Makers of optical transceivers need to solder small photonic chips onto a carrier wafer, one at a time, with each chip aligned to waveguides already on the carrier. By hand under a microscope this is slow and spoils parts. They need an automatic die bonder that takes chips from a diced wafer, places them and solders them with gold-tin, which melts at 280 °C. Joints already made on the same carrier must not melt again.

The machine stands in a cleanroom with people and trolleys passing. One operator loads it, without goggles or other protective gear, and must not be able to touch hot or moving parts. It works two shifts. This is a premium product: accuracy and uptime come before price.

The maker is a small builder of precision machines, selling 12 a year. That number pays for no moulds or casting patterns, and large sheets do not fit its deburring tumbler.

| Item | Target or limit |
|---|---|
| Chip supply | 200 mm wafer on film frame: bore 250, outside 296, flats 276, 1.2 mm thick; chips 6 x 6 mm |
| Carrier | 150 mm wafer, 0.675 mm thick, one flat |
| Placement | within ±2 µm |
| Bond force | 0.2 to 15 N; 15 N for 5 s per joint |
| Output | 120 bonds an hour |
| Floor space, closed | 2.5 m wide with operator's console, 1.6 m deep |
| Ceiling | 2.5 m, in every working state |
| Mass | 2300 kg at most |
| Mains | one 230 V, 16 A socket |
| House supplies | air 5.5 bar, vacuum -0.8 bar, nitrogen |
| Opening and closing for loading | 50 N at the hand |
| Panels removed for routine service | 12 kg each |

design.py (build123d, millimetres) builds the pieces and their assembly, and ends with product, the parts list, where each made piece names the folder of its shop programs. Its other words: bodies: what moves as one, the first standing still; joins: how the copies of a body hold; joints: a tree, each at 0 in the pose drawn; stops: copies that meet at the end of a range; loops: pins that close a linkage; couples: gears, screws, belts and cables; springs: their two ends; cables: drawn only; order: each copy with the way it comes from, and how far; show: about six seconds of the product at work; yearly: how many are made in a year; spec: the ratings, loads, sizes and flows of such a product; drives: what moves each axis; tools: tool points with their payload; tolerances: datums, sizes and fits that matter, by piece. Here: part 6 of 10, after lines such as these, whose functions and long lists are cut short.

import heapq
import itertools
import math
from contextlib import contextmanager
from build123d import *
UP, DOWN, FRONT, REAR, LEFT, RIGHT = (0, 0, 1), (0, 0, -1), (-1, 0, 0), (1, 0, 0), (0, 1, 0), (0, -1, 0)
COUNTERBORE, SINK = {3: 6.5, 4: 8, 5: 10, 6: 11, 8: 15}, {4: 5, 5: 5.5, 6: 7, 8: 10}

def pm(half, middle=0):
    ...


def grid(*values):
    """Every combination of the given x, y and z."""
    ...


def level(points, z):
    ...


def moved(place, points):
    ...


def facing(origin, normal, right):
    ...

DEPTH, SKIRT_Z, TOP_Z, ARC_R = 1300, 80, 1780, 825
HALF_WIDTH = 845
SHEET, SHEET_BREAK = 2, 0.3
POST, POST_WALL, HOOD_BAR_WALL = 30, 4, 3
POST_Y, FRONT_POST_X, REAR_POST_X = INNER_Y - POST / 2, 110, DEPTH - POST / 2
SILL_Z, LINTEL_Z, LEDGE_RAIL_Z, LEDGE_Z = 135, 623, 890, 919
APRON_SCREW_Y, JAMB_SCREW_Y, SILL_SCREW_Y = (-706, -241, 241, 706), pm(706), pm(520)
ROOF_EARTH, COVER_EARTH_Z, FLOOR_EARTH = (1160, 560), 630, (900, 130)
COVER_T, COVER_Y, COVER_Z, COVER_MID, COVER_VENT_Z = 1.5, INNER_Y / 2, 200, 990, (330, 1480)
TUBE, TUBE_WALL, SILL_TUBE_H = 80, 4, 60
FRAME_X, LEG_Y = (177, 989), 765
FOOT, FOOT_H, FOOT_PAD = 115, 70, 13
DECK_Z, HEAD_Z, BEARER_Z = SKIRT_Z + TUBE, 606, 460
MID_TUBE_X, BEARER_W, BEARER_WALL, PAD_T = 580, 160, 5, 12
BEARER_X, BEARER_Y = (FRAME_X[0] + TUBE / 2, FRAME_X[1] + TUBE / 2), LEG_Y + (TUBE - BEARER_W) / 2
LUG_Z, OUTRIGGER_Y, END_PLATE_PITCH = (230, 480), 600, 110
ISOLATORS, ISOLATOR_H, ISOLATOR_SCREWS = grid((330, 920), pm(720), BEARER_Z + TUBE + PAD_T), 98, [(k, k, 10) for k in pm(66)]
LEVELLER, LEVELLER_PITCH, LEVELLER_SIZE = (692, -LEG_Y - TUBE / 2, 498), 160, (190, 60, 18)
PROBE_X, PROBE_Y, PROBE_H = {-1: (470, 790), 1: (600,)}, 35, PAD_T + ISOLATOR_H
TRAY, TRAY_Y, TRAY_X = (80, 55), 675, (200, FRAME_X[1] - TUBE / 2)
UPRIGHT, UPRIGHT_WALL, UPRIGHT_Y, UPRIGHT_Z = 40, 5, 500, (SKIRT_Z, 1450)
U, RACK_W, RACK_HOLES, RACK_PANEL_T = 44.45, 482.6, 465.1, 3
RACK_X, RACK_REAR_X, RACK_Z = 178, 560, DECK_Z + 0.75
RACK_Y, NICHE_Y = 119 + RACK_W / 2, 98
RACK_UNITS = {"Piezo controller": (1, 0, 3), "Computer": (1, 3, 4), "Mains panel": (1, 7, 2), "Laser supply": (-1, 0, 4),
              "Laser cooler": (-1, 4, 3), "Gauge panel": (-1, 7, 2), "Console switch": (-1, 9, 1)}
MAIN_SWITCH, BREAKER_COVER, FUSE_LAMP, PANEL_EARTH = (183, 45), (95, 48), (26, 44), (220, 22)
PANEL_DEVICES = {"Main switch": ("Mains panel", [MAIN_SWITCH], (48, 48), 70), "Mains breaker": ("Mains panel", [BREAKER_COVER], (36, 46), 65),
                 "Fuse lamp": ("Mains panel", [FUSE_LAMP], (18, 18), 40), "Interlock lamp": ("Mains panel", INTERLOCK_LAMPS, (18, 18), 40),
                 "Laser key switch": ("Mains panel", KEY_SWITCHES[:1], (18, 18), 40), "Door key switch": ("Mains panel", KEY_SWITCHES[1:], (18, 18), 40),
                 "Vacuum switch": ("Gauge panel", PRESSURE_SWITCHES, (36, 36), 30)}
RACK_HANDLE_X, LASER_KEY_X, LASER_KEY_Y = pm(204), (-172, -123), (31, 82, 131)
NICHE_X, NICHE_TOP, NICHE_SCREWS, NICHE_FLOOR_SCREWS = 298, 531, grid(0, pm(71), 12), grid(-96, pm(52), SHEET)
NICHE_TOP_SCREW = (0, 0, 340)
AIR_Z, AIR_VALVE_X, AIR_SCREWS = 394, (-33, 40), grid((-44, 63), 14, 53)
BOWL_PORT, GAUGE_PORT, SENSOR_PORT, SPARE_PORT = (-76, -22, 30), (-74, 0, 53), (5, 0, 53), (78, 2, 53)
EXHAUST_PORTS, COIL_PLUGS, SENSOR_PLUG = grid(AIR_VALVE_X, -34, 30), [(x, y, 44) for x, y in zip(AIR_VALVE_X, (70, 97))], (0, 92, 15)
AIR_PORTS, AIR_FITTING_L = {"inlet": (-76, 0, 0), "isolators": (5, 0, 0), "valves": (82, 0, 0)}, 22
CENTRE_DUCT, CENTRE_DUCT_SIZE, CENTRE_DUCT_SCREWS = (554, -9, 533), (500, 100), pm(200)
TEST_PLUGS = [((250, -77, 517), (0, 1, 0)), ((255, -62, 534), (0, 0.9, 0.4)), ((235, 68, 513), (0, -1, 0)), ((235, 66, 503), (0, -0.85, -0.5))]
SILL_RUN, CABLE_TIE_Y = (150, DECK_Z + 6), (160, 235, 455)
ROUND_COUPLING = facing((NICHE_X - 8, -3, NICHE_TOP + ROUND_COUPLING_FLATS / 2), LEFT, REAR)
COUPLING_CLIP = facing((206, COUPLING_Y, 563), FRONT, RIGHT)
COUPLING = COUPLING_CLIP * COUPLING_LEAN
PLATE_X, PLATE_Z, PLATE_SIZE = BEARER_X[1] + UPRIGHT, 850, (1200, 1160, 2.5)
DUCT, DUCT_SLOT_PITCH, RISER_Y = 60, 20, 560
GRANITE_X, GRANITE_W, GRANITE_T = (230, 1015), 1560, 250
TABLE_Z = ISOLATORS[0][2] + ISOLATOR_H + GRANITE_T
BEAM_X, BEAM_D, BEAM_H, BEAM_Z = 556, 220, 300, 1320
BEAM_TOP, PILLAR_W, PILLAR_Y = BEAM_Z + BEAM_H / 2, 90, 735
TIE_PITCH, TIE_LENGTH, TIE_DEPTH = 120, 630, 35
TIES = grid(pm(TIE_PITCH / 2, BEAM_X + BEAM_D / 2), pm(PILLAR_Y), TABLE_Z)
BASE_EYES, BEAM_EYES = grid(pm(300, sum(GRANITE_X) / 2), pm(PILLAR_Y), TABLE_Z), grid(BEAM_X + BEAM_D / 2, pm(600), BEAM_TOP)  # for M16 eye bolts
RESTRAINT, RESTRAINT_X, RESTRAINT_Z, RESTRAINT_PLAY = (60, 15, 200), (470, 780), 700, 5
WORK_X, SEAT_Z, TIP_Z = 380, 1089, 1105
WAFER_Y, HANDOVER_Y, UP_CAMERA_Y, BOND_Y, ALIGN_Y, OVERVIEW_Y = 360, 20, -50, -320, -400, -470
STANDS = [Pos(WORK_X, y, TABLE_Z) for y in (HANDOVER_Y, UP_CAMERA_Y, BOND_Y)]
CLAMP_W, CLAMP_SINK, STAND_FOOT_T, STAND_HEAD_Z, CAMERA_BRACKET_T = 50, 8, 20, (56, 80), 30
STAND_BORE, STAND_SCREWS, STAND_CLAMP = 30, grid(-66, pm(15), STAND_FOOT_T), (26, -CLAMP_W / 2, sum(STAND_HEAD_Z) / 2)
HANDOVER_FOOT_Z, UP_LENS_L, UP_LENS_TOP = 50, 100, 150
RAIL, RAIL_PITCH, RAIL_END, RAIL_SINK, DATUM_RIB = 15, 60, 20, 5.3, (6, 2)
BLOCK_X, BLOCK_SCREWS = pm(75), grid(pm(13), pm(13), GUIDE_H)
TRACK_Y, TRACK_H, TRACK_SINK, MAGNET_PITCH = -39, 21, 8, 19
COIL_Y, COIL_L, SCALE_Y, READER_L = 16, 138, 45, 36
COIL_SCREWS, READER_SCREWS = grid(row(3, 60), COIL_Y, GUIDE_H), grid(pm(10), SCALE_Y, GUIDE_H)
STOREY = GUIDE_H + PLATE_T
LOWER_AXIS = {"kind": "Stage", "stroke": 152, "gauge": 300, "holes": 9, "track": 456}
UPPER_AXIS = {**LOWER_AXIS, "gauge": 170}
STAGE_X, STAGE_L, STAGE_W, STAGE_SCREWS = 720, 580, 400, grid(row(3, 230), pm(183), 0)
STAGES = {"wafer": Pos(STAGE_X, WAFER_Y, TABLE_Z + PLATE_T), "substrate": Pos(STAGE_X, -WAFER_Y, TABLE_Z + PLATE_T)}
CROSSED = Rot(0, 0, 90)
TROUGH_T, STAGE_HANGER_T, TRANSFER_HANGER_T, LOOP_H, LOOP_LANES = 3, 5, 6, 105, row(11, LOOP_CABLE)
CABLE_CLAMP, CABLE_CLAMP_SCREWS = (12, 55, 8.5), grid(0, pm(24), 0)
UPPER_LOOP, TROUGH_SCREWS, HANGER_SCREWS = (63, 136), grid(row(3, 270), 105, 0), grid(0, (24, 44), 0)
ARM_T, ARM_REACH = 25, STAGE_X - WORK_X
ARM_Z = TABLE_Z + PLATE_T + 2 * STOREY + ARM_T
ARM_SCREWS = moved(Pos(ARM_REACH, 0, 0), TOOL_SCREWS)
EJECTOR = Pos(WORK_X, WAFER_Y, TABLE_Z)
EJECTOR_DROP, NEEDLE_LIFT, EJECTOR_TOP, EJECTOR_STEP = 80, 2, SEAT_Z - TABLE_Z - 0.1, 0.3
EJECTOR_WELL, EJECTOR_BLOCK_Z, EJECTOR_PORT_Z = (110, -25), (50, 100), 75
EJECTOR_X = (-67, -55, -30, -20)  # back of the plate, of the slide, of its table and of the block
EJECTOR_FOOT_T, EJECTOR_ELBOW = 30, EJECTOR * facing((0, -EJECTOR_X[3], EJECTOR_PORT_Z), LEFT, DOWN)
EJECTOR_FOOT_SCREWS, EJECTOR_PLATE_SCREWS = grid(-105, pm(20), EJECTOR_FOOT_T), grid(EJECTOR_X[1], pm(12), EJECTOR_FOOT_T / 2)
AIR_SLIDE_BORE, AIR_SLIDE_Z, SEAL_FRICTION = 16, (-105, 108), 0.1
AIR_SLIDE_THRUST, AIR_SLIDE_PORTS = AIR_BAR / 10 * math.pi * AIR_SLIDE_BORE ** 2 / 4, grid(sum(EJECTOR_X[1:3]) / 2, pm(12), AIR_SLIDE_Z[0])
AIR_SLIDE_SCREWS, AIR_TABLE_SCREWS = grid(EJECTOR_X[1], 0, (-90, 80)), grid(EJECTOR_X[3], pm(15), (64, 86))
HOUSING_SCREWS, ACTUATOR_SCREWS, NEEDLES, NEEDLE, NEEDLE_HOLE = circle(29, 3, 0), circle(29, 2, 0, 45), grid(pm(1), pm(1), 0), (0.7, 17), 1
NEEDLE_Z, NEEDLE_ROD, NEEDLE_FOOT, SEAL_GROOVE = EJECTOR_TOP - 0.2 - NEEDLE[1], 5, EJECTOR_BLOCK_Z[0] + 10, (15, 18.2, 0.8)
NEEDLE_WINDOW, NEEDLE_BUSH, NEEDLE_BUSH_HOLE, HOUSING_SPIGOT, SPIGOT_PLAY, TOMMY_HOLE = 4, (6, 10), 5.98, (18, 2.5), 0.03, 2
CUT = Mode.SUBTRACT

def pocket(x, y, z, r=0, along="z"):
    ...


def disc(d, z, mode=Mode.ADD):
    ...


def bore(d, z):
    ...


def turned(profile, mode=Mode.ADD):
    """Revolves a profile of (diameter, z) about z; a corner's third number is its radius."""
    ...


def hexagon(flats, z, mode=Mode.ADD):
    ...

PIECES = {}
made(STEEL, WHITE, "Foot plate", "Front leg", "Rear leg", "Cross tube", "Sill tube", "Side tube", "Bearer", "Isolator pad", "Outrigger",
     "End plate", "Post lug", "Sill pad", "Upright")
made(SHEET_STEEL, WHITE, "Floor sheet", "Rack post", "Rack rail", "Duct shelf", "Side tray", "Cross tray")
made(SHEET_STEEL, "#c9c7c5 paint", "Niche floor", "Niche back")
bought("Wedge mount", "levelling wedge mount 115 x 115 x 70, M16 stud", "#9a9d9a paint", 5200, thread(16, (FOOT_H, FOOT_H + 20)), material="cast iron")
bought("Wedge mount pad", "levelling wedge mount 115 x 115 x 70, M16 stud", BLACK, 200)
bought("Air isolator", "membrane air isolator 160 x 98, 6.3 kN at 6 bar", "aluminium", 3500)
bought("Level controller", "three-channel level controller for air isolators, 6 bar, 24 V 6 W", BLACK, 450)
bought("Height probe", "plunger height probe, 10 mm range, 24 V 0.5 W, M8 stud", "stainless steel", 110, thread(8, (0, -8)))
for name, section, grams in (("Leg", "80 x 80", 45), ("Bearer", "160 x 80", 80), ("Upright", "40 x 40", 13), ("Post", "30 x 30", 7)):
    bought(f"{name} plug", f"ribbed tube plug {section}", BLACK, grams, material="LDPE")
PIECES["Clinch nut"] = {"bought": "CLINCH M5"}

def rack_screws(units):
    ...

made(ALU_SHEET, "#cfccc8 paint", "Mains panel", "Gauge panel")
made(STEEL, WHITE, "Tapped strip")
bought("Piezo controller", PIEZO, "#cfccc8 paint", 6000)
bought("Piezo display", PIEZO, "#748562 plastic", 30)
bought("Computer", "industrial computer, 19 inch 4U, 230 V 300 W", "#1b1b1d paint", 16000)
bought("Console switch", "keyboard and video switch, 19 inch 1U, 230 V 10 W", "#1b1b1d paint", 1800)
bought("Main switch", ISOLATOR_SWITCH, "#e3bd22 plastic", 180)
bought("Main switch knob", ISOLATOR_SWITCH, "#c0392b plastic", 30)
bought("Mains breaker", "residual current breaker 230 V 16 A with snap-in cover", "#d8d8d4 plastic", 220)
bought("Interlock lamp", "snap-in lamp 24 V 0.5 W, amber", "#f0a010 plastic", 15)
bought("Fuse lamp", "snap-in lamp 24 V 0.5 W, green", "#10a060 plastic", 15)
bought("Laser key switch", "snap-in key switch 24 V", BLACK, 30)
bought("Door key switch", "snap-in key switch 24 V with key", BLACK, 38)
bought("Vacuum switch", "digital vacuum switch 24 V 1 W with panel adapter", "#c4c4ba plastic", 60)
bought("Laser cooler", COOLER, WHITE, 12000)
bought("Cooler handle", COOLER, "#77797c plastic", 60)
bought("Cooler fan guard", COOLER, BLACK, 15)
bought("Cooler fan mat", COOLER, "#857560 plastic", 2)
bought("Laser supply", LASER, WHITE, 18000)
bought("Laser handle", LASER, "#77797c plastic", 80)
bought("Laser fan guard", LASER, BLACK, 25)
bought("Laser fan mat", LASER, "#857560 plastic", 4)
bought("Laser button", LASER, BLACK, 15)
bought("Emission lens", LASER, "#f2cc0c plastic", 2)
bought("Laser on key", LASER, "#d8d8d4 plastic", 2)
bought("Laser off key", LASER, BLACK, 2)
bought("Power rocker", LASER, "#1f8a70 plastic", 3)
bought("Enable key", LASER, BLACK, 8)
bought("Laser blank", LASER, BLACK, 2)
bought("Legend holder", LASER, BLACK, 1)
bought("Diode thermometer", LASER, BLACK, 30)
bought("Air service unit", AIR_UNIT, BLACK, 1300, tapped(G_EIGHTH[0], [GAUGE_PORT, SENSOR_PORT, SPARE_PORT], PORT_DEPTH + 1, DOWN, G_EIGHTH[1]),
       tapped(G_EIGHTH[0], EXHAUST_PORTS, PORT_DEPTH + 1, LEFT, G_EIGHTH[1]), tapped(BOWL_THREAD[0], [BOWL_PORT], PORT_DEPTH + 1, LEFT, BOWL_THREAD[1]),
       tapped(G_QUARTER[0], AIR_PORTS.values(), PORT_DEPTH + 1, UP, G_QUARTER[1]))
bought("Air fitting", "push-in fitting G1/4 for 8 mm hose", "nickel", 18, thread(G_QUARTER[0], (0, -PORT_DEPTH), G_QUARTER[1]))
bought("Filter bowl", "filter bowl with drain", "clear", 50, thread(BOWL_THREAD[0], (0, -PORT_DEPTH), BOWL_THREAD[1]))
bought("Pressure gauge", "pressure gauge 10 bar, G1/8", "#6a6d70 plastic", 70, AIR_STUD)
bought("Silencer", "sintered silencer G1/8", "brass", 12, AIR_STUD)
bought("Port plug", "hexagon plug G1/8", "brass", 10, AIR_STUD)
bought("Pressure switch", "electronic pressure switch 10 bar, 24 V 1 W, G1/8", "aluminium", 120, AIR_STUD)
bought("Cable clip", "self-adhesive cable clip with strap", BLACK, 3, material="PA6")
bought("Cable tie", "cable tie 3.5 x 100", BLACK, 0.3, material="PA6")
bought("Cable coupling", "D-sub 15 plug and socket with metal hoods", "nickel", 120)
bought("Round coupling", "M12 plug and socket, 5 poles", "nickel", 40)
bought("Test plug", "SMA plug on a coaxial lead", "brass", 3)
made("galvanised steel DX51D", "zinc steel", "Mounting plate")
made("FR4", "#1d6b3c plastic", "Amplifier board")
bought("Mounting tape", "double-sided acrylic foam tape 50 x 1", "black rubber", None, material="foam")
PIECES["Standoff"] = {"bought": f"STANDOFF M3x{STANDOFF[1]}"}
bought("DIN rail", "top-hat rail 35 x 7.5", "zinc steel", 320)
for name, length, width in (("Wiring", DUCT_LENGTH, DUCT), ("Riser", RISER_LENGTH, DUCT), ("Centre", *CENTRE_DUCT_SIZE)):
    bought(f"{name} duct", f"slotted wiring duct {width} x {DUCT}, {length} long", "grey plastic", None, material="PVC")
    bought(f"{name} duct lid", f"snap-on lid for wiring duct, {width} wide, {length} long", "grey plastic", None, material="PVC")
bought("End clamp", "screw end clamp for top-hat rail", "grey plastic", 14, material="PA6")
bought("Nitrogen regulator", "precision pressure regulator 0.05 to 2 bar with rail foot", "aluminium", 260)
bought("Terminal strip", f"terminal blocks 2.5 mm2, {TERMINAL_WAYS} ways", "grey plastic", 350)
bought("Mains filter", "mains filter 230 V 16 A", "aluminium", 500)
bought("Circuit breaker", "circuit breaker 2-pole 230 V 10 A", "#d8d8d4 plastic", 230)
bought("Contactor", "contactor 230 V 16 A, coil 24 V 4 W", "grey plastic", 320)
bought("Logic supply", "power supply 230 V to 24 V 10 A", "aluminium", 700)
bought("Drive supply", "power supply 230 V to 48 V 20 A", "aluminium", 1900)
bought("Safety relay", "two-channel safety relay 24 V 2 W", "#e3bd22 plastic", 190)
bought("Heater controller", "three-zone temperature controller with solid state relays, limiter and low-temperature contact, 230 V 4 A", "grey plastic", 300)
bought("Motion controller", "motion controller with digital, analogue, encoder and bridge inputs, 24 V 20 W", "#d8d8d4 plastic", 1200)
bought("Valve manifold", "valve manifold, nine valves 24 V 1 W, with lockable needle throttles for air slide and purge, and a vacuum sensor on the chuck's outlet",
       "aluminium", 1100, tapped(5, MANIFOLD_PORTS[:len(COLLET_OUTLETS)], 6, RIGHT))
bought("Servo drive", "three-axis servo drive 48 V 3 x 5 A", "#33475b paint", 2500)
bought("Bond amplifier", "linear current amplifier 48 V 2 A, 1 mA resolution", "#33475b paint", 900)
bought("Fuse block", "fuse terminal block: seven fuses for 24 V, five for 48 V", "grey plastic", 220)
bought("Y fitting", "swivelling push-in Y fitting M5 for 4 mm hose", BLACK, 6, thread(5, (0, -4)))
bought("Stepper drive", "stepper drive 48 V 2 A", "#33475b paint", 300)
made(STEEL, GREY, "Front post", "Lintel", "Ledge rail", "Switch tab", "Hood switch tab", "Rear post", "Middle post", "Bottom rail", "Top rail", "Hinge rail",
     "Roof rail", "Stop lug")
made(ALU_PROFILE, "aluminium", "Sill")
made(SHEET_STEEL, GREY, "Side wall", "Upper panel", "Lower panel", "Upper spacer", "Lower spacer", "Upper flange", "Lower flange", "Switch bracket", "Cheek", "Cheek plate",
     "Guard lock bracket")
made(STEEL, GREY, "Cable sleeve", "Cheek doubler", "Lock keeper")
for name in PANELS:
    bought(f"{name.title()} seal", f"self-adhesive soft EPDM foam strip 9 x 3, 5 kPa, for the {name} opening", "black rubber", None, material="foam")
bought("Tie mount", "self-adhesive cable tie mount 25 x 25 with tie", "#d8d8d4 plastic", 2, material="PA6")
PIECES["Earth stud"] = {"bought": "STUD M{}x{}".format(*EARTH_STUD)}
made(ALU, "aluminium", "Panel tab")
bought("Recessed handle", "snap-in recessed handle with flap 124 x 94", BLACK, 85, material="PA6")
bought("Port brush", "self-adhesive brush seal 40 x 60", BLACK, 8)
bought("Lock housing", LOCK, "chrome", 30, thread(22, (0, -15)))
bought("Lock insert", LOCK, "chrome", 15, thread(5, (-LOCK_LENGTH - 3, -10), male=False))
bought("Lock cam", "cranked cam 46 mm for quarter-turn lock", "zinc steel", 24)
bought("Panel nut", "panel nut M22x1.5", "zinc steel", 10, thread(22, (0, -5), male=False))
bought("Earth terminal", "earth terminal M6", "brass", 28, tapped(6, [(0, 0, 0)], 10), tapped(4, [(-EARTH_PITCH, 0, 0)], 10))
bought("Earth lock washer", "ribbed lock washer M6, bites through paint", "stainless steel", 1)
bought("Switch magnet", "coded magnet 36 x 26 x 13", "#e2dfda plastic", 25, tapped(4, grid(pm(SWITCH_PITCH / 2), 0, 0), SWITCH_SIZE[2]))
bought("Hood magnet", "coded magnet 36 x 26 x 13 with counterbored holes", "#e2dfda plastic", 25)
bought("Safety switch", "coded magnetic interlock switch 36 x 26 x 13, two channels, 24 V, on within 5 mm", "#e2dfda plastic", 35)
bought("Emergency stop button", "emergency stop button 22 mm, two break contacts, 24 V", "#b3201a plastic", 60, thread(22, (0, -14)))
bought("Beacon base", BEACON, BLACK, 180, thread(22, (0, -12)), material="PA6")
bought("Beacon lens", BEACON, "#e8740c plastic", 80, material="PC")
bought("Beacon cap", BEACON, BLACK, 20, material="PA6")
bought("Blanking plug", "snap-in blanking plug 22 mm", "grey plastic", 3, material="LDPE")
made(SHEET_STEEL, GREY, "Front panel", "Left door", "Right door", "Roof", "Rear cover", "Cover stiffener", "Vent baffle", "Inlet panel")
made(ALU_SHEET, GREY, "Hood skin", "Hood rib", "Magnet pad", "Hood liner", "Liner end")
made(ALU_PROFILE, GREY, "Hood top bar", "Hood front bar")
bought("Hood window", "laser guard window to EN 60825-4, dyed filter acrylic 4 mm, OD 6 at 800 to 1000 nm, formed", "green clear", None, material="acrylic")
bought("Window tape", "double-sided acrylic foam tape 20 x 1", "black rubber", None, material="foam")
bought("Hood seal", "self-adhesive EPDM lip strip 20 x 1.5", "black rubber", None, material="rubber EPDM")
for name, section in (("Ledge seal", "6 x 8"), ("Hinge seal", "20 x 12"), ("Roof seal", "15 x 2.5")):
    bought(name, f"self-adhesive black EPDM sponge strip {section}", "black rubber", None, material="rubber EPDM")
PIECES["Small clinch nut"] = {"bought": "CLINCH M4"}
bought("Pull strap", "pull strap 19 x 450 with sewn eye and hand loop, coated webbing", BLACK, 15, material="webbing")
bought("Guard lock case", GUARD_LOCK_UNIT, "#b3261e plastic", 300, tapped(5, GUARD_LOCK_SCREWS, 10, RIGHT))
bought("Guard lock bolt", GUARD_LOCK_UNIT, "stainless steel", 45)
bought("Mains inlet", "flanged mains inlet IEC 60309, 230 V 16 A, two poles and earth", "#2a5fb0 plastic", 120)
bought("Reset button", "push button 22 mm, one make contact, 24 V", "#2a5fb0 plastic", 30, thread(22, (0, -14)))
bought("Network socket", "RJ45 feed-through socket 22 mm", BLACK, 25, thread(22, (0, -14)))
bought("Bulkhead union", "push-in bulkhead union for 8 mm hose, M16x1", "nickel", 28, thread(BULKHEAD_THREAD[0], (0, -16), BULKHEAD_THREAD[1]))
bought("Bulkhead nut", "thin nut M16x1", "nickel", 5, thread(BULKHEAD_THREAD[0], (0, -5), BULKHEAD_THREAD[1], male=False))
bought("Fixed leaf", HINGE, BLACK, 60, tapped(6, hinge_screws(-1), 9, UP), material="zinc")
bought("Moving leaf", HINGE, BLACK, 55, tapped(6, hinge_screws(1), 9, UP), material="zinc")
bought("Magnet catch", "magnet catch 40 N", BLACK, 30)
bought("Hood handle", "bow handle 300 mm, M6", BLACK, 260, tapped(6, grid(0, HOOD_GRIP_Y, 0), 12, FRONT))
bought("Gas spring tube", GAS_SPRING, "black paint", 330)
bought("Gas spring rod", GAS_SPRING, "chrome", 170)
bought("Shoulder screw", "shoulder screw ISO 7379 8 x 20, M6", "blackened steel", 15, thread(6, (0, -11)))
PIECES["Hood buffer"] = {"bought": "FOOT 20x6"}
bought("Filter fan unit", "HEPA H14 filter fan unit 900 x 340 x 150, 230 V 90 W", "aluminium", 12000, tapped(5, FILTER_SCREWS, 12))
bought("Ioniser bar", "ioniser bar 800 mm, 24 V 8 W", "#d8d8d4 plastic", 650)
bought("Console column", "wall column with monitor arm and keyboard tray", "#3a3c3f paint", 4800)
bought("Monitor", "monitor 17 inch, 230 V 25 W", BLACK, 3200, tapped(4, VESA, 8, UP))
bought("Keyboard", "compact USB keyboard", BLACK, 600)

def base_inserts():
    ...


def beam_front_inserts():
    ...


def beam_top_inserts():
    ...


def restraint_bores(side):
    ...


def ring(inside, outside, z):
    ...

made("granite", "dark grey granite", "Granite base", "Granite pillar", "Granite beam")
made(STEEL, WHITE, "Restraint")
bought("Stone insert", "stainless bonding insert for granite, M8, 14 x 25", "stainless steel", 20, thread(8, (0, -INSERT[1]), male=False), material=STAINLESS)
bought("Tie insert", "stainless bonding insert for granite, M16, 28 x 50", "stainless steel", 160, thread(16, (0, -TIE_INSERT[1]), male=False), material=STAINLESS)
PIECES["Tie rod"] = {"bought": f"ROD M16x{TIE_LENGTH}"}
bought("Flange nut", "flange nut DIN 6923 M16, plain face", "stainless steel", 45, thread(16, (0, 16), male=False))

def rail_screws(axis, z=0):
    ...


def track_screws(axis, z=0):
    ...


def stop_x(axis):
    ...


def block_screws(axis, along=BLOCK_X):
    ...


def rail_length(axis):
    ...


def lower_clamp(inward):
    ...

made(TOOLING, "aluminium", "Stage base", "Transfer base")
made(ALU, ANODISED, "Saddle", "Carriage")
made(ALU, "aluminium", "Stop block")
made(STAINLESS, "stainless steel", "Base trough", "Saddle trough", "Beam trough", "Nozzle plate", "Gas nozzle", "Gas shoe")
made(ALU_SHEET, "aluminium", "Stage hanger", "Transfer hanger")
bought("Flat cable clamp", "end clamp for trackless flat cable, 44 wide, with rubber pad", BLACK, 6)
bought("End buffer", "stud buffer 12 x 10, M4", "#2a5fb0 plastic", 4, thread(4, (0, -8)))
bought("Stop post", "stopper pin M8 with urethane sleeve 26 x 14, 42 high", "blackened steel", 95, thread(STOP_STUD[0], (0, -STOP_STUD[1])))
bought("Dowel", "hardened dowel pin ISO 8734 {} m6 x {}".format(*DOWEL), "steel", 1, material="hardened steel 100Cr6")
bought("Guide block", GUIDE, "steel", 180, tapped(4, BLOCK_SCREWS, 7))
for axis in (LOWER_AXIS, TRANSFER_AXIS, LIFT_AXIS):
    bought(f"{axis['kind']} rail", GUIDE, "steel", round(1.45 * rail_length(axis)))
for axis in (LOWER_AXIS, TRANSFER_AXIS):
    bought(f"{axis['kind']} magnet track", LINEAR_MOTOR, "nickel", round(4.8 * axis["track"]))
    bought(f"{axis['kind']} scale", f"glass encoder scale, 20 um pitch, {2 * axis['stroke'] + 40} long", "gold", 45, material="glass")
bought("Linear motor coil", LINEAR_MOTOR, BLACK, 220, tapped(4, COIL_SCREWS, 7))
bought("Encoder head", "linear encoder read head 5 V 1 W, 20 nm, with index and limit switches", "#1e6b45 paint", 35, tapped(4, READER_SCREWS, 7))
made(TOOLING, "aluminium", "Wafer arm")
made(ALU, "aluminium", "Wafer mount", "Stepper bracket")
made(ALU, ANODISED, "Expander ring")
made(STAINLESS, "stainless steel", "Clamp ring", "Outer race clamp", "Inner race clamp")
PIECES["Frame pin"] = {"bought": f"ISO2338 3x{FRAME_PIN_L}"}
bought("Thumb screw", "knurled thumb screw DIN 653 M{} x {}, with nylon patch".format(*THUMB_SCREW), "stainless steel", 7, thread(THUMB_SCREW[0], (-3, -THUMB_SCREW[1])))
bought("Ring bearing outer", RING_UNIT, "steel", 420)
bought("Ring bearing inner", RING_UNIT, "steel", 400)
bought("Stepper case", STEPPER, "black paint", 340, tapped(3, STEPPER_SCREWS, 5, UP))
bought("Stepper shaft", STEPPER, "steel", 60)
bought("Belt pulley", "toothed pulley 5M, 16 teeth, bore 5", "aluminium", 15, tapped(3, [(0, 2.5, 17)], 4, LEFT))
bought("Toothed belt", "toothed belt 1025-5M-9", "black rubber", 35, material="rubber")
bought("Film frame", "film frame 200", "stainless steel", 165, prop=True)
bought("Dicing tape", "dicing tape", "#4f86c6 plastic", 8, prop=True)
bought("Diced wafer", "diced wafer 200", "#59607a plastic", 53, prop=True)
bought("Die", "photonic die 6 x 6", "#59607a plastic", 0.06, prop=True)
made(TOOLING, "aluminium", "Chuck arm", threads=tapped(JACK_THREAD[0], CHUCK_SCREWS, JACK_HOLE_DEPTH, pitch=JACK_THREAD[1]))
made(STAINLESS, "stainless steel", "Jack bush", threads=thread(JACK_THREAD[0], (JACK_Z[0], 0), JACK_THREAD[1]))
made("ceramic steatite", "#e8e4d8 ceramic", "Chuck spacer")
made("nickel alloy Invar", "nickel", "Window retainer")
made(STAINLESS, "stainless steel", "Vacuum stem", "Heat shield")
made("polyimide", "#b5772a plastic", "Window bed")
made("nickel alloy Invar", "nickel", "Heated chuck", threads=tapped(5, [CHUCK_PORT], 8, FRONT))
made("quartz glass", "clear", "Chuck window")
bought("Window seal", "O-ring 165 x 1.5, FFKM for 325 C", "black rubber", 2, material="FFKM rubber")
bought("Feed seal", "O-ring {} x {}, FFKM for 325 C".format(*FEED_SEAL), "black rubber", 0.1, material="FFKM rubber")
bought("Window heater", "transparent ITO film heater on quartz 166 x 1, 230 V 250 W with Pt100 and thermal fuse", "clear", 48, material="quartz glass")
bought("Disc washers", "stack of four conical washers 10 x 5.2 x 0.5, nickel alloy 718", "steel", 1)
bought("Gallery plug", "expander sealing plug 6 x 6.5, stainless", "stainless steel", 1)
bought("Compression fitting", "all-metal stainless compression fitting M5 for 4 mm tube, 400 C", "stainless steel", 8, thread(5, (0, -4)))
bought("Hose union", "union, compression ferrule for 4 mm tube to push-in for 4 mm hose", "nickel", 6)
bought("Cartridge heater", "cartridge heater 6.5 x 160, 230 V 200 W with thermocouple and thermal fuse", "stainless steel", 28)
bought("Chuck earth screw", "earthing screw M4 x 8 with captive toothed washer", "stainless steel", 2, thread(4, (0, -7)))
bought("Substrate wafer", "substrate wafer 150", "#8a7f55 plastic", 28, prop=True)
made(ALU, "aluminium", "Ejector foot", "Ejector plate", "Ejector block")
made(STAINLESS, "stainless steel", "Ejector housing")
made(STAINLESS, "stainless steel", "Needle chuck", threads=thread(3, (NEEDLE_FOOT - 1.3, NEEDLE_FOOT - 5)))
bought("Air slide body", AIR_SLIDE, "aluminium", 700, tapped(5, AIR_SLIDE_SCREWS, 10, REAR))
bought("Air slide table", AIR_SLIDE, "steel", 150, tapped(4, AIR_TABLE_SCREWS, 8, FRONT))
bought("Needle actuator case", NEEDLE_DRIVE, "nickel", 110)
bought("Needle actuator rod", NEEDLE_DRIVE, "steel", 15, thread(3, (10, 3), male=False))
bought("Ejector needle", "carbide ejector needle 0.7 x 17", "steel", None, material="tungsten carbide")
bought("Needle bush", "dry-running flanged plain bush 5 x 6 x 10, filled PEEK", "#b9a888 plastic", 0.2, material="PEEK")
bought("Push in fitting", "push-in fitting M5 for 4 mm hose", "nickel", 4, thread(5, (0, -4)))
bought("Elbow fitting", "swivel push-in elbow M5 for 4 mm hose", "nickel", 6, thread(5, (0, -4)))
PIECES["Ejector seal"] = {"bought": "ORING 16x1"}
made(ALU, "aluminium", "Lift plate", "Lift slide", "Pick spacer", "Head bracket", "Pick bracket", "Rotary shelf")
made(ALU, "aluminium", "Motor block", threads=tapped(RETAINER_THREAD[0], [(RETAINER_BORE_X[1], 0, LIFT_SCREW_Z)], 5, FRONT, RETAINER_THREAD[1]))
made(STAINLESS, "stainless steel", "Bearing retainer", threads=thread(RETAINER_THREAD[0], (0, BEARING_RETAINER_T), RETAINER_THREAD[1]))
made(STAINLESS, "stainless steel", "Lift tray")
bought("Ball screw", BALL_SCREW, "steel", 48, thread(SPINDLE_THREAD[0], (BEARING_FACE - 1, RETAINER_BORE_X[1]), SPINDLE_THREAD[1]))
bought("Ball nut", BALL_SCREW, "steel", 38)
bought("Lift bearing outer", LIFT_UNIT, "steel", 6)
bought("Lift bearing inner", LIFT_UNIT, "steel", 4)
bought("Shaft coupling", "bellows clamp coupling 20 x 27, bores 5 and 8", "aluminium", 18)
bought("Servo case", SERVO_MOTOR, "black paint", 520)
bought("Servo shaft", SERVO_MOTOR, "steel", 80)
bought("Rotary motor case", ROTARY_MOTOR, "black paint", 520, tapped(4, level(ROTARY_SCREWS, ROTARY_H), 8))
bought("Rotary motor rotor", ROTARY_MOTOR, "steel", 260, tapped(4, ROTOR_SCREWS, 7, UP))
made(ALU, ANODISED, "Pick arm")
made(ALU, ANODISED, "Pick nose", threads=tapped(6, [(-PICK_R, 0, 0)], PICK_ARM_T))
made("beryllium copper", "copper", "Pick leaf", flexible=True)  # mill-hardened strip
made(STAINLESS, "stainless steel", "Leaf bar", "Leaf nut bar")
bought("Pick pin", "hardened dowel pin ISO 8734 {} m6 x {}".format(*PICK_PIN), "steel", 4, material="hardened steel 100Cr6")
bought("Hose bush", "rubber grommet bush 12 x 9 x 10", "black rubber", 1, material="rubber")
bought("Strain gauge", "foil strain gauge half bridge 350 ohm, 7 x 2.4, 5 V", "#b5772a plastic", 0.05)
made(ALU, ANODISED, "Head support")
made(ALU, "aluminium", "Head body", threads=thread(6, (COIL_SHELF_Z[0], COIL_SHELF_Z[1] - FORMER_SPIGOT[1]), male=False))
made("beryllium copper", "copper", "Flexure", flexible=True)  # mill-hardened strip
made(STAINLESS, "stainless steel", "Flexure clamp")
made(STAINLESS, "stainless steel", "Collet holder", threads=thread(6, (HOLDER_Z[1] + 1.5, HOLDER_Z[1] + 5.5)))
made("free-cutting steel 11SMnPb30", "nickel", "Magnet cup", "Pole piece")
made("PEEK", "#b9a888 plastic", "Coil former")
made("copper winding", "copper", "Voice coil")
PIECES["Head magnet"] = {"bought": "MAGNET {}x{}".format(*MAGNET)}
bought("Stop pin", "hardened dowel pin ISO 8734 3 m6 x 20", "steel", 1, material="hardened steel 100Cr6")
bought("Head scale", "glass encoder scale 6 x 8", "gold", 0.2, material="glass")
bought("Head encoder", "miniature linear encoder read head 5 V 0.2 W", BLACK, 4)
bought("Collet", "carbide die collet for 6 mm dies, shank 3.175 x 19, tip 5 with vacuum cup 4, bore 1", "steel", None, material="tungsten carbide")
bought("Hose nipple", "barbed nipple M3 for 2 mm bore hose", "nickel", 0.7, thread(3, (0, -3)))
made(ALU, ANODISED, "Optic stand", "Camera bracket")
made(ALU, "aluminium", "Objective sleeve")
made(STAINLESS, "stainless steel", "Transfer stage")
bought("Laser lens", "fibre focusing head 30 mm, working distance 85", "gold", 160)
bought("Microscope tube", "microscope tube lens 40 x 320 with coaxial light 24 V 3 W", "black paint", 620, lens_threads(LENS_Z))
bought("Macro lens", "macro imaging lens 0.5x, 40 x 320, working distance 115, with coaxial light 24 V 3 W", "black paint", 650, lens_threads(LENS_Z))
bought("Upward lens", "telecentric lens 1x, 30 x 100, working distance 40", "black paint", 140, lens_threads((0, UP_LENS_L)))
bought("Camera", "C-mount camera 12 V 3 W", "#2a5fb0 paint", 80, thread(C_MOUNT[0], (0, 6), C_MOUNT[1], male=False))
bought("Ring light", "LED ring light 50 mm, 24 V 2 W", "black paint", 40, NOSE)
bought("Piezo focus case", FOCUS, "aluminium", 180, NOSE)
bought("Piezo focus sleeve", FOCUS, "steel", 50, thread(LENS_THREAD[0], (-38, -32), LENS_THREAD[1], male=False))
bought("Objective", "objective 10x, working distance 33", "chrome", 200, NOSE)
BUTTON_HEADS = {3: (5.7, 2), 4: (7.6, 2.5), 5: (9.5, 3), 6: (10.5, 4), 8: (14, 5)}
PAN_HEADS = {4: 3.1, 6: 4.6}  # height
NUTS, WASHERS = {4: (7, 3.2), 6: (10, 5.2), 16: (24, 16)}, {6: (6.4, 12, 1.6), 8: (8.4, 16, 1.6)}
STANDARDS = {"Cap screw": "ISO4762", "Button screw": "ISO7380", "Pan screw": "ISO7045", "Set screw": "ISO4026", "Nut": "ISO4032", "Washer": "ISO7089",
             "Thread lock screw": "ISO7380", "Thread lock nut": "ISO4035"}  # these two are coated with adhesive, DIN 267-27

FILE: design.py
def make_button_screw(m, length):
    (head, key), height = BUTTON_HEADS[m], 0.55 * m
    with BuildPart() as part:
        turned([(0, -length), (m, -length), (m, 0), (head, 0), (head, 0.15 * height), (0.85 * head, 0.5 * height), (0.45 * head, height), (0, height)])
        hexagon(key, (0.3 * height, height), CUT)
    return part.part


def make_pan_screw(m, length):
    rim, height = m / 3, PAN_HEADS[m]
    with BuildPart() as part:
        turned([(0, -length), (m, -length), (m, 0), (2 * m, 0), (2 * m, rim), (1.2 * m, height), (0, height)])
        pocket(m, m / 5, (rim, height))
        pocket(m / 5, m, (rim, height))
    return part.part


def make_set_screw(m, length):
    with BuildPart() as part:
        disc(m, (-length, 0))
        hexagon(m / 2, (-1.2, 0), CUT)
    return part.part


def make_nut(m, thin=None):
    flats, height = NUTS[m][0], thin or NUTS[m][1]
    with BuildPart() as part:
        hexagon(flats, (0, height))
        bore(m, (0, height))
    return part.part


def make_washer(m):
    inside, outside, t = WASHERS[m]
    return ring(inside, outside, (0, t))


# ======== Assembly: each copy's place, body and joins, in the order in which it is fitted

PLACES, BODIES, STEPS = {}, {"frame": []}, [[]]
JOINS, JOINTS, STOPS, LOOPS, COUPLES, DRIVES, SPRINGS, TOOLS, FLOWS = [], [], [], [], [], [], [], [], []
HERE, FLIP = Location(), Rot(180, 0, 0)


def direction(place, way):
    return [round(v, 6) for v in (place * Pos(*way)).position - place.position]


def place_copy(name, place, on="frame"):
    kind, _, size = name.rpartition(" ")
    if kind in STANDARDS:
        PIECES[name] = {"bought": f"{STANDARDS[kind]} {size}", "finish": "stainless steel"}
    PLACES.setdefault(name, []).append(place)
    copy = f"{name}-{len(PLACES[name])}"
    BODIES.setdefault(on, []).append(copy)
    return copy


def step(names, way, travel, **more):
    STEPS[-1].append({"put": names, "from": list(way), "travel": travel, **more})


def step_along(names, *moves):
    STEPS[-1].append({"put": names, "path": [list(move) for move in moves]})


def put(name, place, way=UP, travel=60, on="frame", **joins):
    """Fits one copy, which comes from its own direction way; joins are given as weld=[copies]."""
    copy = place_copy(name, place, on)
    step([copy], direction(place, way), travel)
    for kind, others in joins.items():
        JOINS.extend([copy, other, kind] for other in ([others] if isinstance(others, str) else others))
    return copy


def put_unit(place, parts, way=UP, travel=60):
    """Fits a bought unit in one step; each part is (name, body) or (name, body, place in the unit)."""
    names = [place_copy(name, place * at[0] if at else place, on) for name, on, *at in parts]
    step(names, direction(place, way), travel)
    return names


def fasten(name, place, points, way=UP, on="frame", sink=0, travel=None):
    """Fits a pattern of screws, nuts, washers or inserts from the side way."""
    names = [place_copy(name, place * Plane(p, z_dir=way).location * Pos(0, 0, -sink), on) for p in points]
    step(names, direction(place, way), travel or float(name.rpartition("x")[2]) + max(sink, 0) + 2)
    return names


@contextmanager
def group(name, way=UP, travel=100):
    """What is built on the bench and fitted as one."""
    STEPS.append([])
    yield
    steps = STEPS.pop()
    STEPS[-1].append({"group": name, "steps": steps})
    step(["@" + name], way, travel)


def joint(name, kind, on, place, axis, limits=None, **more):
    """A joint that moves the body of the same name."""
    JOINTS.append({"name": name, "type": kind, "on": on, "moves": name, "at": list(place.position), "axis": direction(place, axis), **more})
    if limits:
        JOINTS[-1]["range"] = list(limits)


def stop(name, at, *between):
    STOPS.append({"joint": name, "at": at, "between": list(between)})


def drive(name, by, rated, peak, speed, brake=False):
    DRIVES.append({"joint": name, "by": list(by), "rated": rated, "peak": peak, "speed": speed, "brake": brake})


def flow(inlet, outlet, clear, gas="air", bar=-0.8):
    """A passage through the pieces, beyond the end of its hose."""
    FLOWS.append({"of": gas, "bar": bar, "in": list(inlet.position), "out": list(outlet.position), "bore": clear})


def on_side(side, x, z, angle=0, depth=0):
    """A place on a side wall: z points out, and x is turned up from the rear by angle."""
    return facing((x, side * (HALF_WIDTH - depth), z), (0, side, 0), (math.cos(math.radians(angle)), 0, math.sin(math.radians(angle))))


def on_front(x, y, z):
    return facing((x, y, z), FRONT, RIGHT)


def in_rack(name, x=0, y=0, z=0):
    side, lowest, _ = RACK_UNITS[name]
    return on_front(RACK_X, side * RACK_Y, RACK_Z + lowest * U) * Pos(x, y, z)


def weld_base_frame():
    (front_x, rear_x), low = FRAME_X, SKIRT_Z + TUBE / 2
    front_legs, rear_legs, side_tubes = [], [], []
    for y in pm(LEG_Y):
        front_legs.append(put("Front leg", Pos(front_x, y, SKIRT_Z), weld=put("Foot plate", Pos(front_x, y, FOOT_H))))
        rear_legs.append(put("Rear leg", Pos(rear_x, y, SKIRT_Z), weld=put("Foot plate", Pos(rear_x, y, FOOT_H))))
        side_tubes.append(put("Side tube", Pos(sum(FRAME_X) / 2, y, low), weld=[front_legs[-1], rear_legs[-1]]))
    sill_tube = put("Sill tube", Pos(front_x, 0, DECK_Z), FRONT, 120, weld=front_legs)
    mid_tube = put("Cross tube", Pos(MID_TUBE_X, 0, low), UP, 120, weld=side_tubes)
    rear_tubes = [put("Cross tube", Pos(rear_x, 0, z), REAR, 120, weld=rear_legs) for z in (low, BEARER_Z - TUBE / 2)]
    put("Cross tray", Pos(rear_x, 0, DECK_Z) * CROSSED, weld=rear_tubes[0])
    head_tube = put("Cross tube", Pos(front_x, 0, HEAD_Z + TUBE / 2), FRONT, 120, weld=front_legs)
    for side, front_leg, rear_leg in zip(pm(1), front_legs, rear_legs):
        bearer = put("Bearer", Pos(BEARER_X[0], side * BEARER_Y, BEARER_Z), weld=[front_leg, rear_leg, rear_tubes[1]])
        for at in ISOLATORS:
            if at[1] * side > 0:
                put("Isolator pad", Pos(*at), weld=bearer)
        for x in RESTRAINT_X:
            put("Restraint", Pos(x, side * (GRANITE_W / 2 + RESTRAINT_PLAY), BEARER_Z + TUBE) * Rot(0, 0, 90 - 90 * side), weld=bearer)
        outrigger = put("Outrigger", Pos(BEARER_X[1], side * OUTRIGGER_Y, low), weld=rear_tubes[0])
        put("End plate", Pos(DEPTH - POST, side * OUTRIGGER_Y, SKIRT_Z), REAR, weld=outrigger)
        put("Upright", Pos(PLATE_X, side * UPRIGHT_Y, PLATE_Z), REAR, weld=rear_tubes)
        put("Sill pad", Pos(FRONT_POST_X + POST / 2, SILL_SCREW_Y[side > 0], SILL_Z), FRONT, weld=sill_tube)
        for z in LUG_Z:
            put("Post lug", Pos(FRONT_POST_X + POST / 2, side * POST_Y, z) * (HERE if side > 0 else FLIP), FRONT, weld=front_leg)
    floor = put("Floor sheet", Pos(0, 0, SKIRT_Z), DOWN, 60, weld=[*side_tubes, mid_tube, rear_tubes[0]])
    fit_earth_stud(Pos(*FLOOR_EARTH, SKIRT_Z - COVER_T), floor, COVER_T)
    inner_posts = []
    for rack, inward in grid(pm(1), pm(1)):
        y = rack * RACK_Y - inward * (RACK_Y - NICHE_Y)
        upright = Pos(0, y, (DECK_Z + HEAD_Z) / 2) * (HERE if inward > 0 else FLIP)
        posts = [put("Rack post", Pos(RACK_REAR_X, 0) * upright, REAR, weld=mid_tube),
                 put("Rack post", Pos(RACK_X, 0) * upright, FRONT, 100, weld=[sill_tube, head_tube])]
        inner_posts += posts[:rack == inward]
        put("Tapped strip", Pos(RACK_X + SHEET, rack * RACK_Y - inward * RACK_HOLES / 2, upright.position.Z), REAR, weld=posts[1])
        for side, lowest, units in RACK_UNITS.values():
            if side == rack and units > 2:
                at = Pos((RACK_X + RACK_REAR_X) / 2 + 6, y + inward * SHEET, RACK_Z + lowest * U + 3 - SHEET)
                put("Rack rail", at * Rot(0, 0, 90 - 90 * inward), LEFT, weld=posts)
    put("Duct shelf", Pos(CENTRE_DUCT[0], 0, CENTRE_DUCT[2]), travel=120, weld=inner_posts)
    for y in pm(TRAY_Y):
        put("Side tray", Pos(sum(TRAY_X) / 2, y, DECK_Z), weld=[sill_tube, mid_tube])


def isolator_place(at):
    """Its port faces the middle of the bearer."""
    return Pos(*at) * Rot(0, 0, 180 * (at[0] > MID_TUBE_X))


def probe_places():
    return [(x, side * BEARER_Y + PROBE_Y, BEARER_Z + TUBE) for side, places in PROBE_X.items() for x in places]


def fit_base_frame():
    weld_base_frame()
    for x, y in grid(FRAME_X, pm(LEG_Y)):
        put_unit(Pos(x, y), [("Wedge mount pad", "frame"), ("Wedge mount", "frame")], DOWN, 30)
    for k, side in enumerate(pm(1), 1):
        put("Leg plug", Pos(FRAME_X[0], side * LEG_Y, HEAD_Z + TUBE), press=f"Front leg-{k}")
        put("Bearer plug", facing((BEARER_X[1], side * BEARER_Y, BEARER_Z + TUBE / 2), REAR, LEFT), press=f"Bearer-{k}")
        put("Upright plug", Pos(PLATE_X - UPRIGHT / 2, side * UPRIGHT_Y, UPRIGHT_Z[1]), press=f"Upright-{k}")
    for at in ISOLATORS:
        put("Air isolator", isolator_place(at))
        fasten("Cap screw M8x20", Pos(*at), ISOLATOR_SCREWS)
    fasten("Height probe", HERE, probe_places(), travel=20)
    leveller = facing(LEVELLER, RIGHT, REAR)
    put("Level controller", leveller)
    fasten("Cap screw M5x20", leveller, grid(pm(LEVELLER_PITCH / 2), 0, LEVELLER_SIZE[2]), sink=SINK[5])


def fit_ducts(name, places, screws):
    for place in places:
        duct = put(name, place)
        fasten("Button screw M4x8", place, grid(screws, 0, 1))
        put(name + " lid", place * Pos(0, 0, DUCT), travel=10, snap=duct)


def fit_earth_stud(place, sheet, t=SHEET, on="frame"):
    """A stud that is pressed through a sheet from z = 0, and the nut that holds the lead's lug."""
    put("Earth stud", place, DOWN, 20, on, press=sheet)
    put("Nut M6", place * Pos(0, 0, t), UP, 20, on)


def fit_racks():
    niche, air = Pos(NICHE_X, 0, DECK_Z), on_front(NICHE_X, 0, AIR_Z)
    fit_ducts("Centre duct", [Pos(*CENTRE_DUCT)], CENTRE_DUCT_SCREWS)
    put("Niche floor", niche, FRONT, 200)
    fasten("Thread lock screw M4x12", niche, NICHE_FLOOR_SCREWS)
    with group("niche back", FRONT, 200):
        back = put("Niche back", niche)
        JOINS.extend([nut, back, "press"] for nut in fasten("Clinch nut", air, level(AIR_SCREWS, -SHEET), DOWN, travel=10))
    fasten("Button screw M4x8", niche, [*NICHE_SCREWS, NICHE_TOP_SCREW], FRONT)
    with group("air service unit", FRONT, 200):
        put("Air service unit", air)
        fasten("Air fitting", air, AIR_PORTS.values(), DOWN, travel=20)
        for name, ports, way in (("Filter bowl", [BOWL_PORT], RIGHT), ("Silencer", EXHAUST_PORTS, RIGHT), ("Pressure gauge", [GAUGE_PORT], UP),
                                 ("Pressure switch", [SENSOR_PORT], UP), ("Port plug", [SPARE_PORT], UP)):
            fasten(name, air, ports, way, travel=20)
    fasten("Cap screw M5x50", air, AIR_SCREWS, sink=8)
    fronts = {
        "Piezo controller": [("Piezo display", 160, 80, 0)],
        "Laser cooler": [*grid("Cooler handle", RACK_HANDLE_X, 1.5 * U, 0), *grid(("Cooler fan guard", "Cooler fan mat"), -104, 69, 0)],
        "Laser supply": [*grid("Laser handle", RACK_HANDLE_X, 2 * U, 0), *grid(("Laser fan guard", "Laser fan mat"), 53, 64, 0),
                         *grid("Laser button", LASER_KEY_X, LASER_KEY_Y, 0), *grid("Emission lens", LASER_KEY_X, LASER_KEY_Y[2], 7),
                         ("Laser on key", LASER_KEY_X[0], LASER_KEY_Y[1], 7), ("Laser off key", LASER_KEY_X[1], LASER_KEY_Y[1], 7),
                         ("Power rocker", LASER_KEY_X[0], LASER_KEY_Y[0], 7), ("Enable key", LASER_KEY_X[1], LASER_KEY_Y[0], 7), ("Laser blank", -76, 84, 0),
                         *grid("Legend holder", (-76, -43), 145, 0), ("Diode thermometer", 50, 133, 0)],
    }
    for name, (_, _, units) in RACK_UNITS.items():
        if name == "Mains panel":
            with group("mains panel", FRONT):
                put(name, in_rack(name))
                put("Pan screw M4x8", in_rack(name, *PANEL_EARTH, RACK_PANEL_T))
                put("Nut M4", in_rack(name, *PANEL_EARTH) * FLIP)
        else:
            put_unit(in_rack(name), [(name, "frame"), *[(part, "frame", Pos(x, y, RACK_PANEL_T + z)) for part, x, y, z in fronts.get(name, [])]], travel=520)
        fasten("Pan screw M6x16", in_rack(name), rack_screws(units))
    for name, (panel, points, _, _) in PANEL_DEVICES.items():
        if name != "Main switch":
            for at in points:
                put(name, in_rack(panel, *at, RACK_PANEL_T), travel=80, snap=panel + "-1")
    at = in_rack("Mains panel", *MAIN_SWITCH, RACK_PANEL_T)
    case, knob = put_unit(at, [("Main switch", "frame"), ("Main switch knob", "main switch")], travel=90)
    JOINS.append([case, "Mains panel-1", "snap"])
    joint("main switch", "hinge", "frame", at, UP, (0, 90), holds_by=[case, knob])
    for angle in (0, 90):
        stop("main switch", angle, knob, case)
    with group("cable coupling", FRONT, 120):
        coupling, clip = put("Cable coupling", COUPLING), place_copy("Cable clip", COUPLING_CLIP)
        step([clip], direction(COUPLING, LEFT), 60)
    JOINS.extend([[clip, coupling, "clamp"], [clip, "Rack post-8", "glue"]])
    put("Round coupling", ROUND_COUPLING, FRONT, 150, rests=back)
    step([place_copy("Test plug", Plane(at, z_dir=way).location) for at, way in TEST_PLUGS], DOWN, 5)
    STEPS[-1].append({"put": [place_copy("Cable tie", Pos(SILL_RUN[0], y, SILL_RUN[1])) for y in CABLE_TIE_Y], "in_place": "tied"})


def glue_inserts(name, stone, points, way=UP):
    JOINS.extend([insert, stone, "glue"] for insert in fasten(name, HERE, points, way, travel=55))


def fit_granite():
    base = put("Granite base", Pos(0, 0, TABLE_Z), travel=900, rests=[f"Air isolator-{k + 1}" for k in range(len(ISOLATORS))])
    glue_inserts("Stone insert", base, base_inserts())
    glue_inserts("Tie insert", base, TIES + BASE_EYES)
    for side in pm(1):
        fasten("Cap screw M16x60", HERE, restraint_bores(side), (0, side, 0), sink=-RESTRAINT_PLAY - RESTRAINT[1])

def fit_bridge():
    pillars = [put("Granite pillar", Pos(BEAM_X + BEAM_D / 2, y, TABLE_Z), glue="Granite base-1") for y in pm(PILLAR_Y)]
    beam = put("Granite beam", Pos(BEAM_X, 0, BEAM_Z), glue=pillars)
    glue_inserts("Stone insert", beam, beam_front_inserts(), FRONT)
    glue_inserts("Stone insert", beam, beam_top_inserts())
    glue_inserts("Tie insert", beam, BEAM_EYES)
    fasten("Tie rod", HERE, level(TIES, TABLE_Z - TIE_DEPTH + TIE_LENGTH), travel=TIE_LENGTH)
    fasten("Flange nut", HERE, level(TIES, BEAM_TOP), travel=40)


def fit_ejector():
    lift, (bottom, top) = "ejector lift", EJECTOR_BLOCK_Z
    with group("ejector", UP, 130):
        put("Ejector foot", EJECTOR)
        put("Ejector plate", EJECTOR, REAR)
        fasten("Cap screw M5x20", EJECTOR, EJECTOR_PLATE_SCREWS, REAR, sink=SINK[5])
        slide = put_unit(EJECTOR, [("Air slide body", "frame"), ("Air slide table", lift)], REAR)
        fasten("Cap screw M5x20", EJECTOR, [(EJECTOR_X[0], y, z) for _, y, z in AIR_SLIDE_SCREWS], FRONT)
        block = put("Ejector block", EJECTOR, REAR, on=lift)
        put("Needle bush", EJECTOR * Pos(0, 0, top - HOUSING_SPIGOT[1]), on=lift, press=block)
        fasten("Cap screw M4x45", EJECTOR, [(-x, y, z) for x, y, z in AIR_TABLE_SCREWS], REAR, lift)
        put("Elbow fitting", EJECTOR_ELBOW, travel=10, on=lift)
        actuator = put_unit(EJECTOR * Pos(0, 0, bottom), [("Needle actuator case", lift), ("Needle actuator rod", "needles")], DOWN)
        fasten("Cap screw M3x10", EJECTOR, level(ACTUATOR_SCREWS, bottom - 4), DOWN, lift)
        chuck = put("Needle chuck", EJECTOR, on="needles")
        for at in level(NEEDLES, NEEDLE_Z):
            put("Ejector needle", EJECTOR * Pos(*at), on="needles", glue=chuck)
        housing = put("Ejector housing", EJECTOR, travel=100, on=lift)
        fasten("Cap screw M3x10", EJECTOR, level(HOUSING_SCREWS, top + 4), on=lift)
        put("Ejector seal", EJECTOR * Pos(0, 0, EJECTOR_TOP - EJECTOR_STEP - 0.3), on=lift, glue=housing)
    fasten("Cap screw M8x35", EJECTOR, EJECTOR_FOOT_SCREWS, sink=SINK[8])
    joint(lift, "slide", "frame", EJECTOR * Pos(EJECTOR_X[2], 0, bottom), UP, (-EJECTOR_DROP, 0))
    joint("needles", "slide", lift, EJECTOR * Pos(0, 0, bottom), UP, (0, NEEDLE_LIFT))
    for name, ends, unit in ((lift, (-EJECTOR_DROP, 0), slide), ("needles", (0, NEEDLE_LIFT), actuator)):
        for end in ends:
            stop(name, end, *unit)
    drive(lift, slide, round((1 - SEAL_FRICTION) * AIR_SLIDE_THRUST), int(AIR_SLIDE_THRUST), 200)
    drive("needles", actuator, 8, 20, 50)
    flow(EJECTOR * Pos(4, 0, EJECTOR_TOP - 1.5), EJECTOR_ELBOW * Pos(3, 0, 7), 0.7)


def fit_stands():
    stage, camera, laser = STANDS
    for name, at in zip(("transfer stage", "upward camera", "laser lens"), STANDS):
        with group(name):
            stand = put("Optic stand", at)
            if at is stage:
                put("Transfer stage", at, clamp=stand)
                fasten("Push in fitting", at, [(0, 0, HANDOVER_FOOT_Z)], DOWN, travel=10)
                flow(at * Pos(0, 0, SEAT_Z - TABLE_Z - 1), at * Pos(0, 0, HANDOVER_FOOT_Z), 1.5)
            elif at is camera:
                lens = at * Pos(0, 0, UP_LENS_TOP) * FLIP
                put("Upward lens", lens, DOWN, clamp=stand)
                put("Camera", lens * Pos(0, 0, UP_LENS_L))
                put("Ring light", lens, DOWN)
            else:
                put("Laser lens", laser, travel=90, clamp=stand)
            fasten("Cap screw M5x30", at, [STAND_CLAMP], RIGHT, sink=CLAMP_SINK)
        fasten("Cap screw M8x35", at, STAND_SCREWS)
    put("Die", Pos(WORK_X, HANDOVER_Y, SEAT_Z), travel=10, rests="Transfer stage-1")


def fit_guides(axis, place, fixed, moving, along):
    for y in pm(axis["gauge"] / 2):
        put(f"{axis['kind']} rail", place * Pos(0, y), on=fixed)
    fasten("Cap screw M4x16", place, rail_screws(axis, RAIL), on=fixed, sink=RAIL_SINK)
    for x, y in grid(along, pm(axis["gauge"] / 2))[::-1]:
        put("Guide block", place * Pos(x, y), FRONT, rail_length(axis) / 2 + x + 32, moving)


def fit_dowels(place, points, way, seat, on):
    JOINS.extend([dowel, seat, "press"] for dowel in fasten("Dowel", place, points, way, on, travel=10))


def fit_linear_axis(name, axis, place, fixed, bed, plate, speed, turn=HERE):
    fit_guides(axis, place, fixed, name, BLOCK_X)
    motor = put_unit(place, [(f"{axis['kind']} magnet track", fixed), ("Linear motor coil", name)])
    fasten("Cap screw M4x20", place, track_screws(axis, TRACK_H), on=fixed, sink=TRACK_SINK)
    put(f"{axis['kind']} scale", place * Pos(0, SCALE_Y), on=fixed, glue=bed)
    with group(name + " carriage", direction(place, UP), 60):
        carriage = put(plate, place * Pos(0, 0, STOREY) * turn, on=name)
        put("Encoder head", place, DOWN, on=name)
        fasten("Cap screw M4x20", place, level(READER_SCREWS, STOREY), on=name, sink=SINK[4])
    fasten("Cap screw M4x20", place, level(block_screws(axis) + COIL_SCREWS, STOREY), on=name, sink=SINK[4])
    for end in pm(1):
        stop(name, end * axis["stroke"], carriage, put("Stop post", place * Pos(end * stop_x(axis), 0), on=fixed))
    joint(name, "slide", fixed, place, REAR, pm(axis["stroke"]), **({"after": {"ejector lift": -EJECTOR_DROP}} if "wafer" in name else {}))
    drive(name, motor, 58, 200, speed)
    return carriage


def fit_loop_clamp(place, on):
    put("Flat cable clamp", place, REAR, 100, on)
    fasten("Button screw M3x12", place, level(CABLE_CLAMP_SCREWS, CABLE_CLAMP[2]), on=on)


def inward_of(stage):
    return -1 if STAGES[stage].position.Y > 0 else 1


def fit_stages():
    for name, at in STAGES.items():
        inward, screws = inward_of(name), moved(CROSSED, STAGE_SCREWS)
        base, trough = put("Stage base", at * CROSSED), at * Pos(0, 0, STOREY) * Rot(0, 0, 90 - 90 * inward)
        put("Base trough", at)
        fasten("Cap screw M8x35", at, [(x, y, TROUGH_T * (x > 0)) for x, y, _ in screws])
        fit_loop_clamp(at * lower_clamp(inward), "frame")
        saddle = fit_linear_axis(name + " y", LOWER_AXIS, at * CROSSED, "frame", base, "Saddle", 300, CROSSED.inverse())
        put("Saddle trough", trough, on=name + " y")
        fasten("Button screw M3x12", trough, level(TROUGH_SCREWS, TROUGH_T), on=name + " y")
        fit_loop_clamp(at * lower_clamp(inward) * Pos(0, 0, LOOP_H), name + " y")
        fit_linear_axis(name + " x", UPPER_AXIS, at * Pos(0, 0, STOREY), name + " y", saddle, "Carriage", 300)


def fasten_arm(stage):
    inward, table = inward_of(stage), stage + " x"
    at = Pos(WORK_X, -inward * WAFER_Y, ARM_Z)
    hanger = at * Pos(ARM_REACH + UPPER_LOOP[0], 0) * Rot(0, 0, 90 - 90 * inward)
    fasten("Cap screw M6x30", at, ARM_SCREWS, on=table, sink=SINK[6])
    clamp = STAGES[stage] * Pos(UPPER_LOOP[0], inward * UPPER_LOOP[1], STOREY + TROUGH_T)
    fit_loop_clamp(clamp, stage + " y")
    put("Stage hanger", hanger, on=table)
    fasten("Thread lock screw M4x12", hanger, level(HANGER_SCREWS, STAGE_HANGER_T), on=table)
    fit_loop_clamp(clamp * Pos(0, 0, LOOP_H), table)
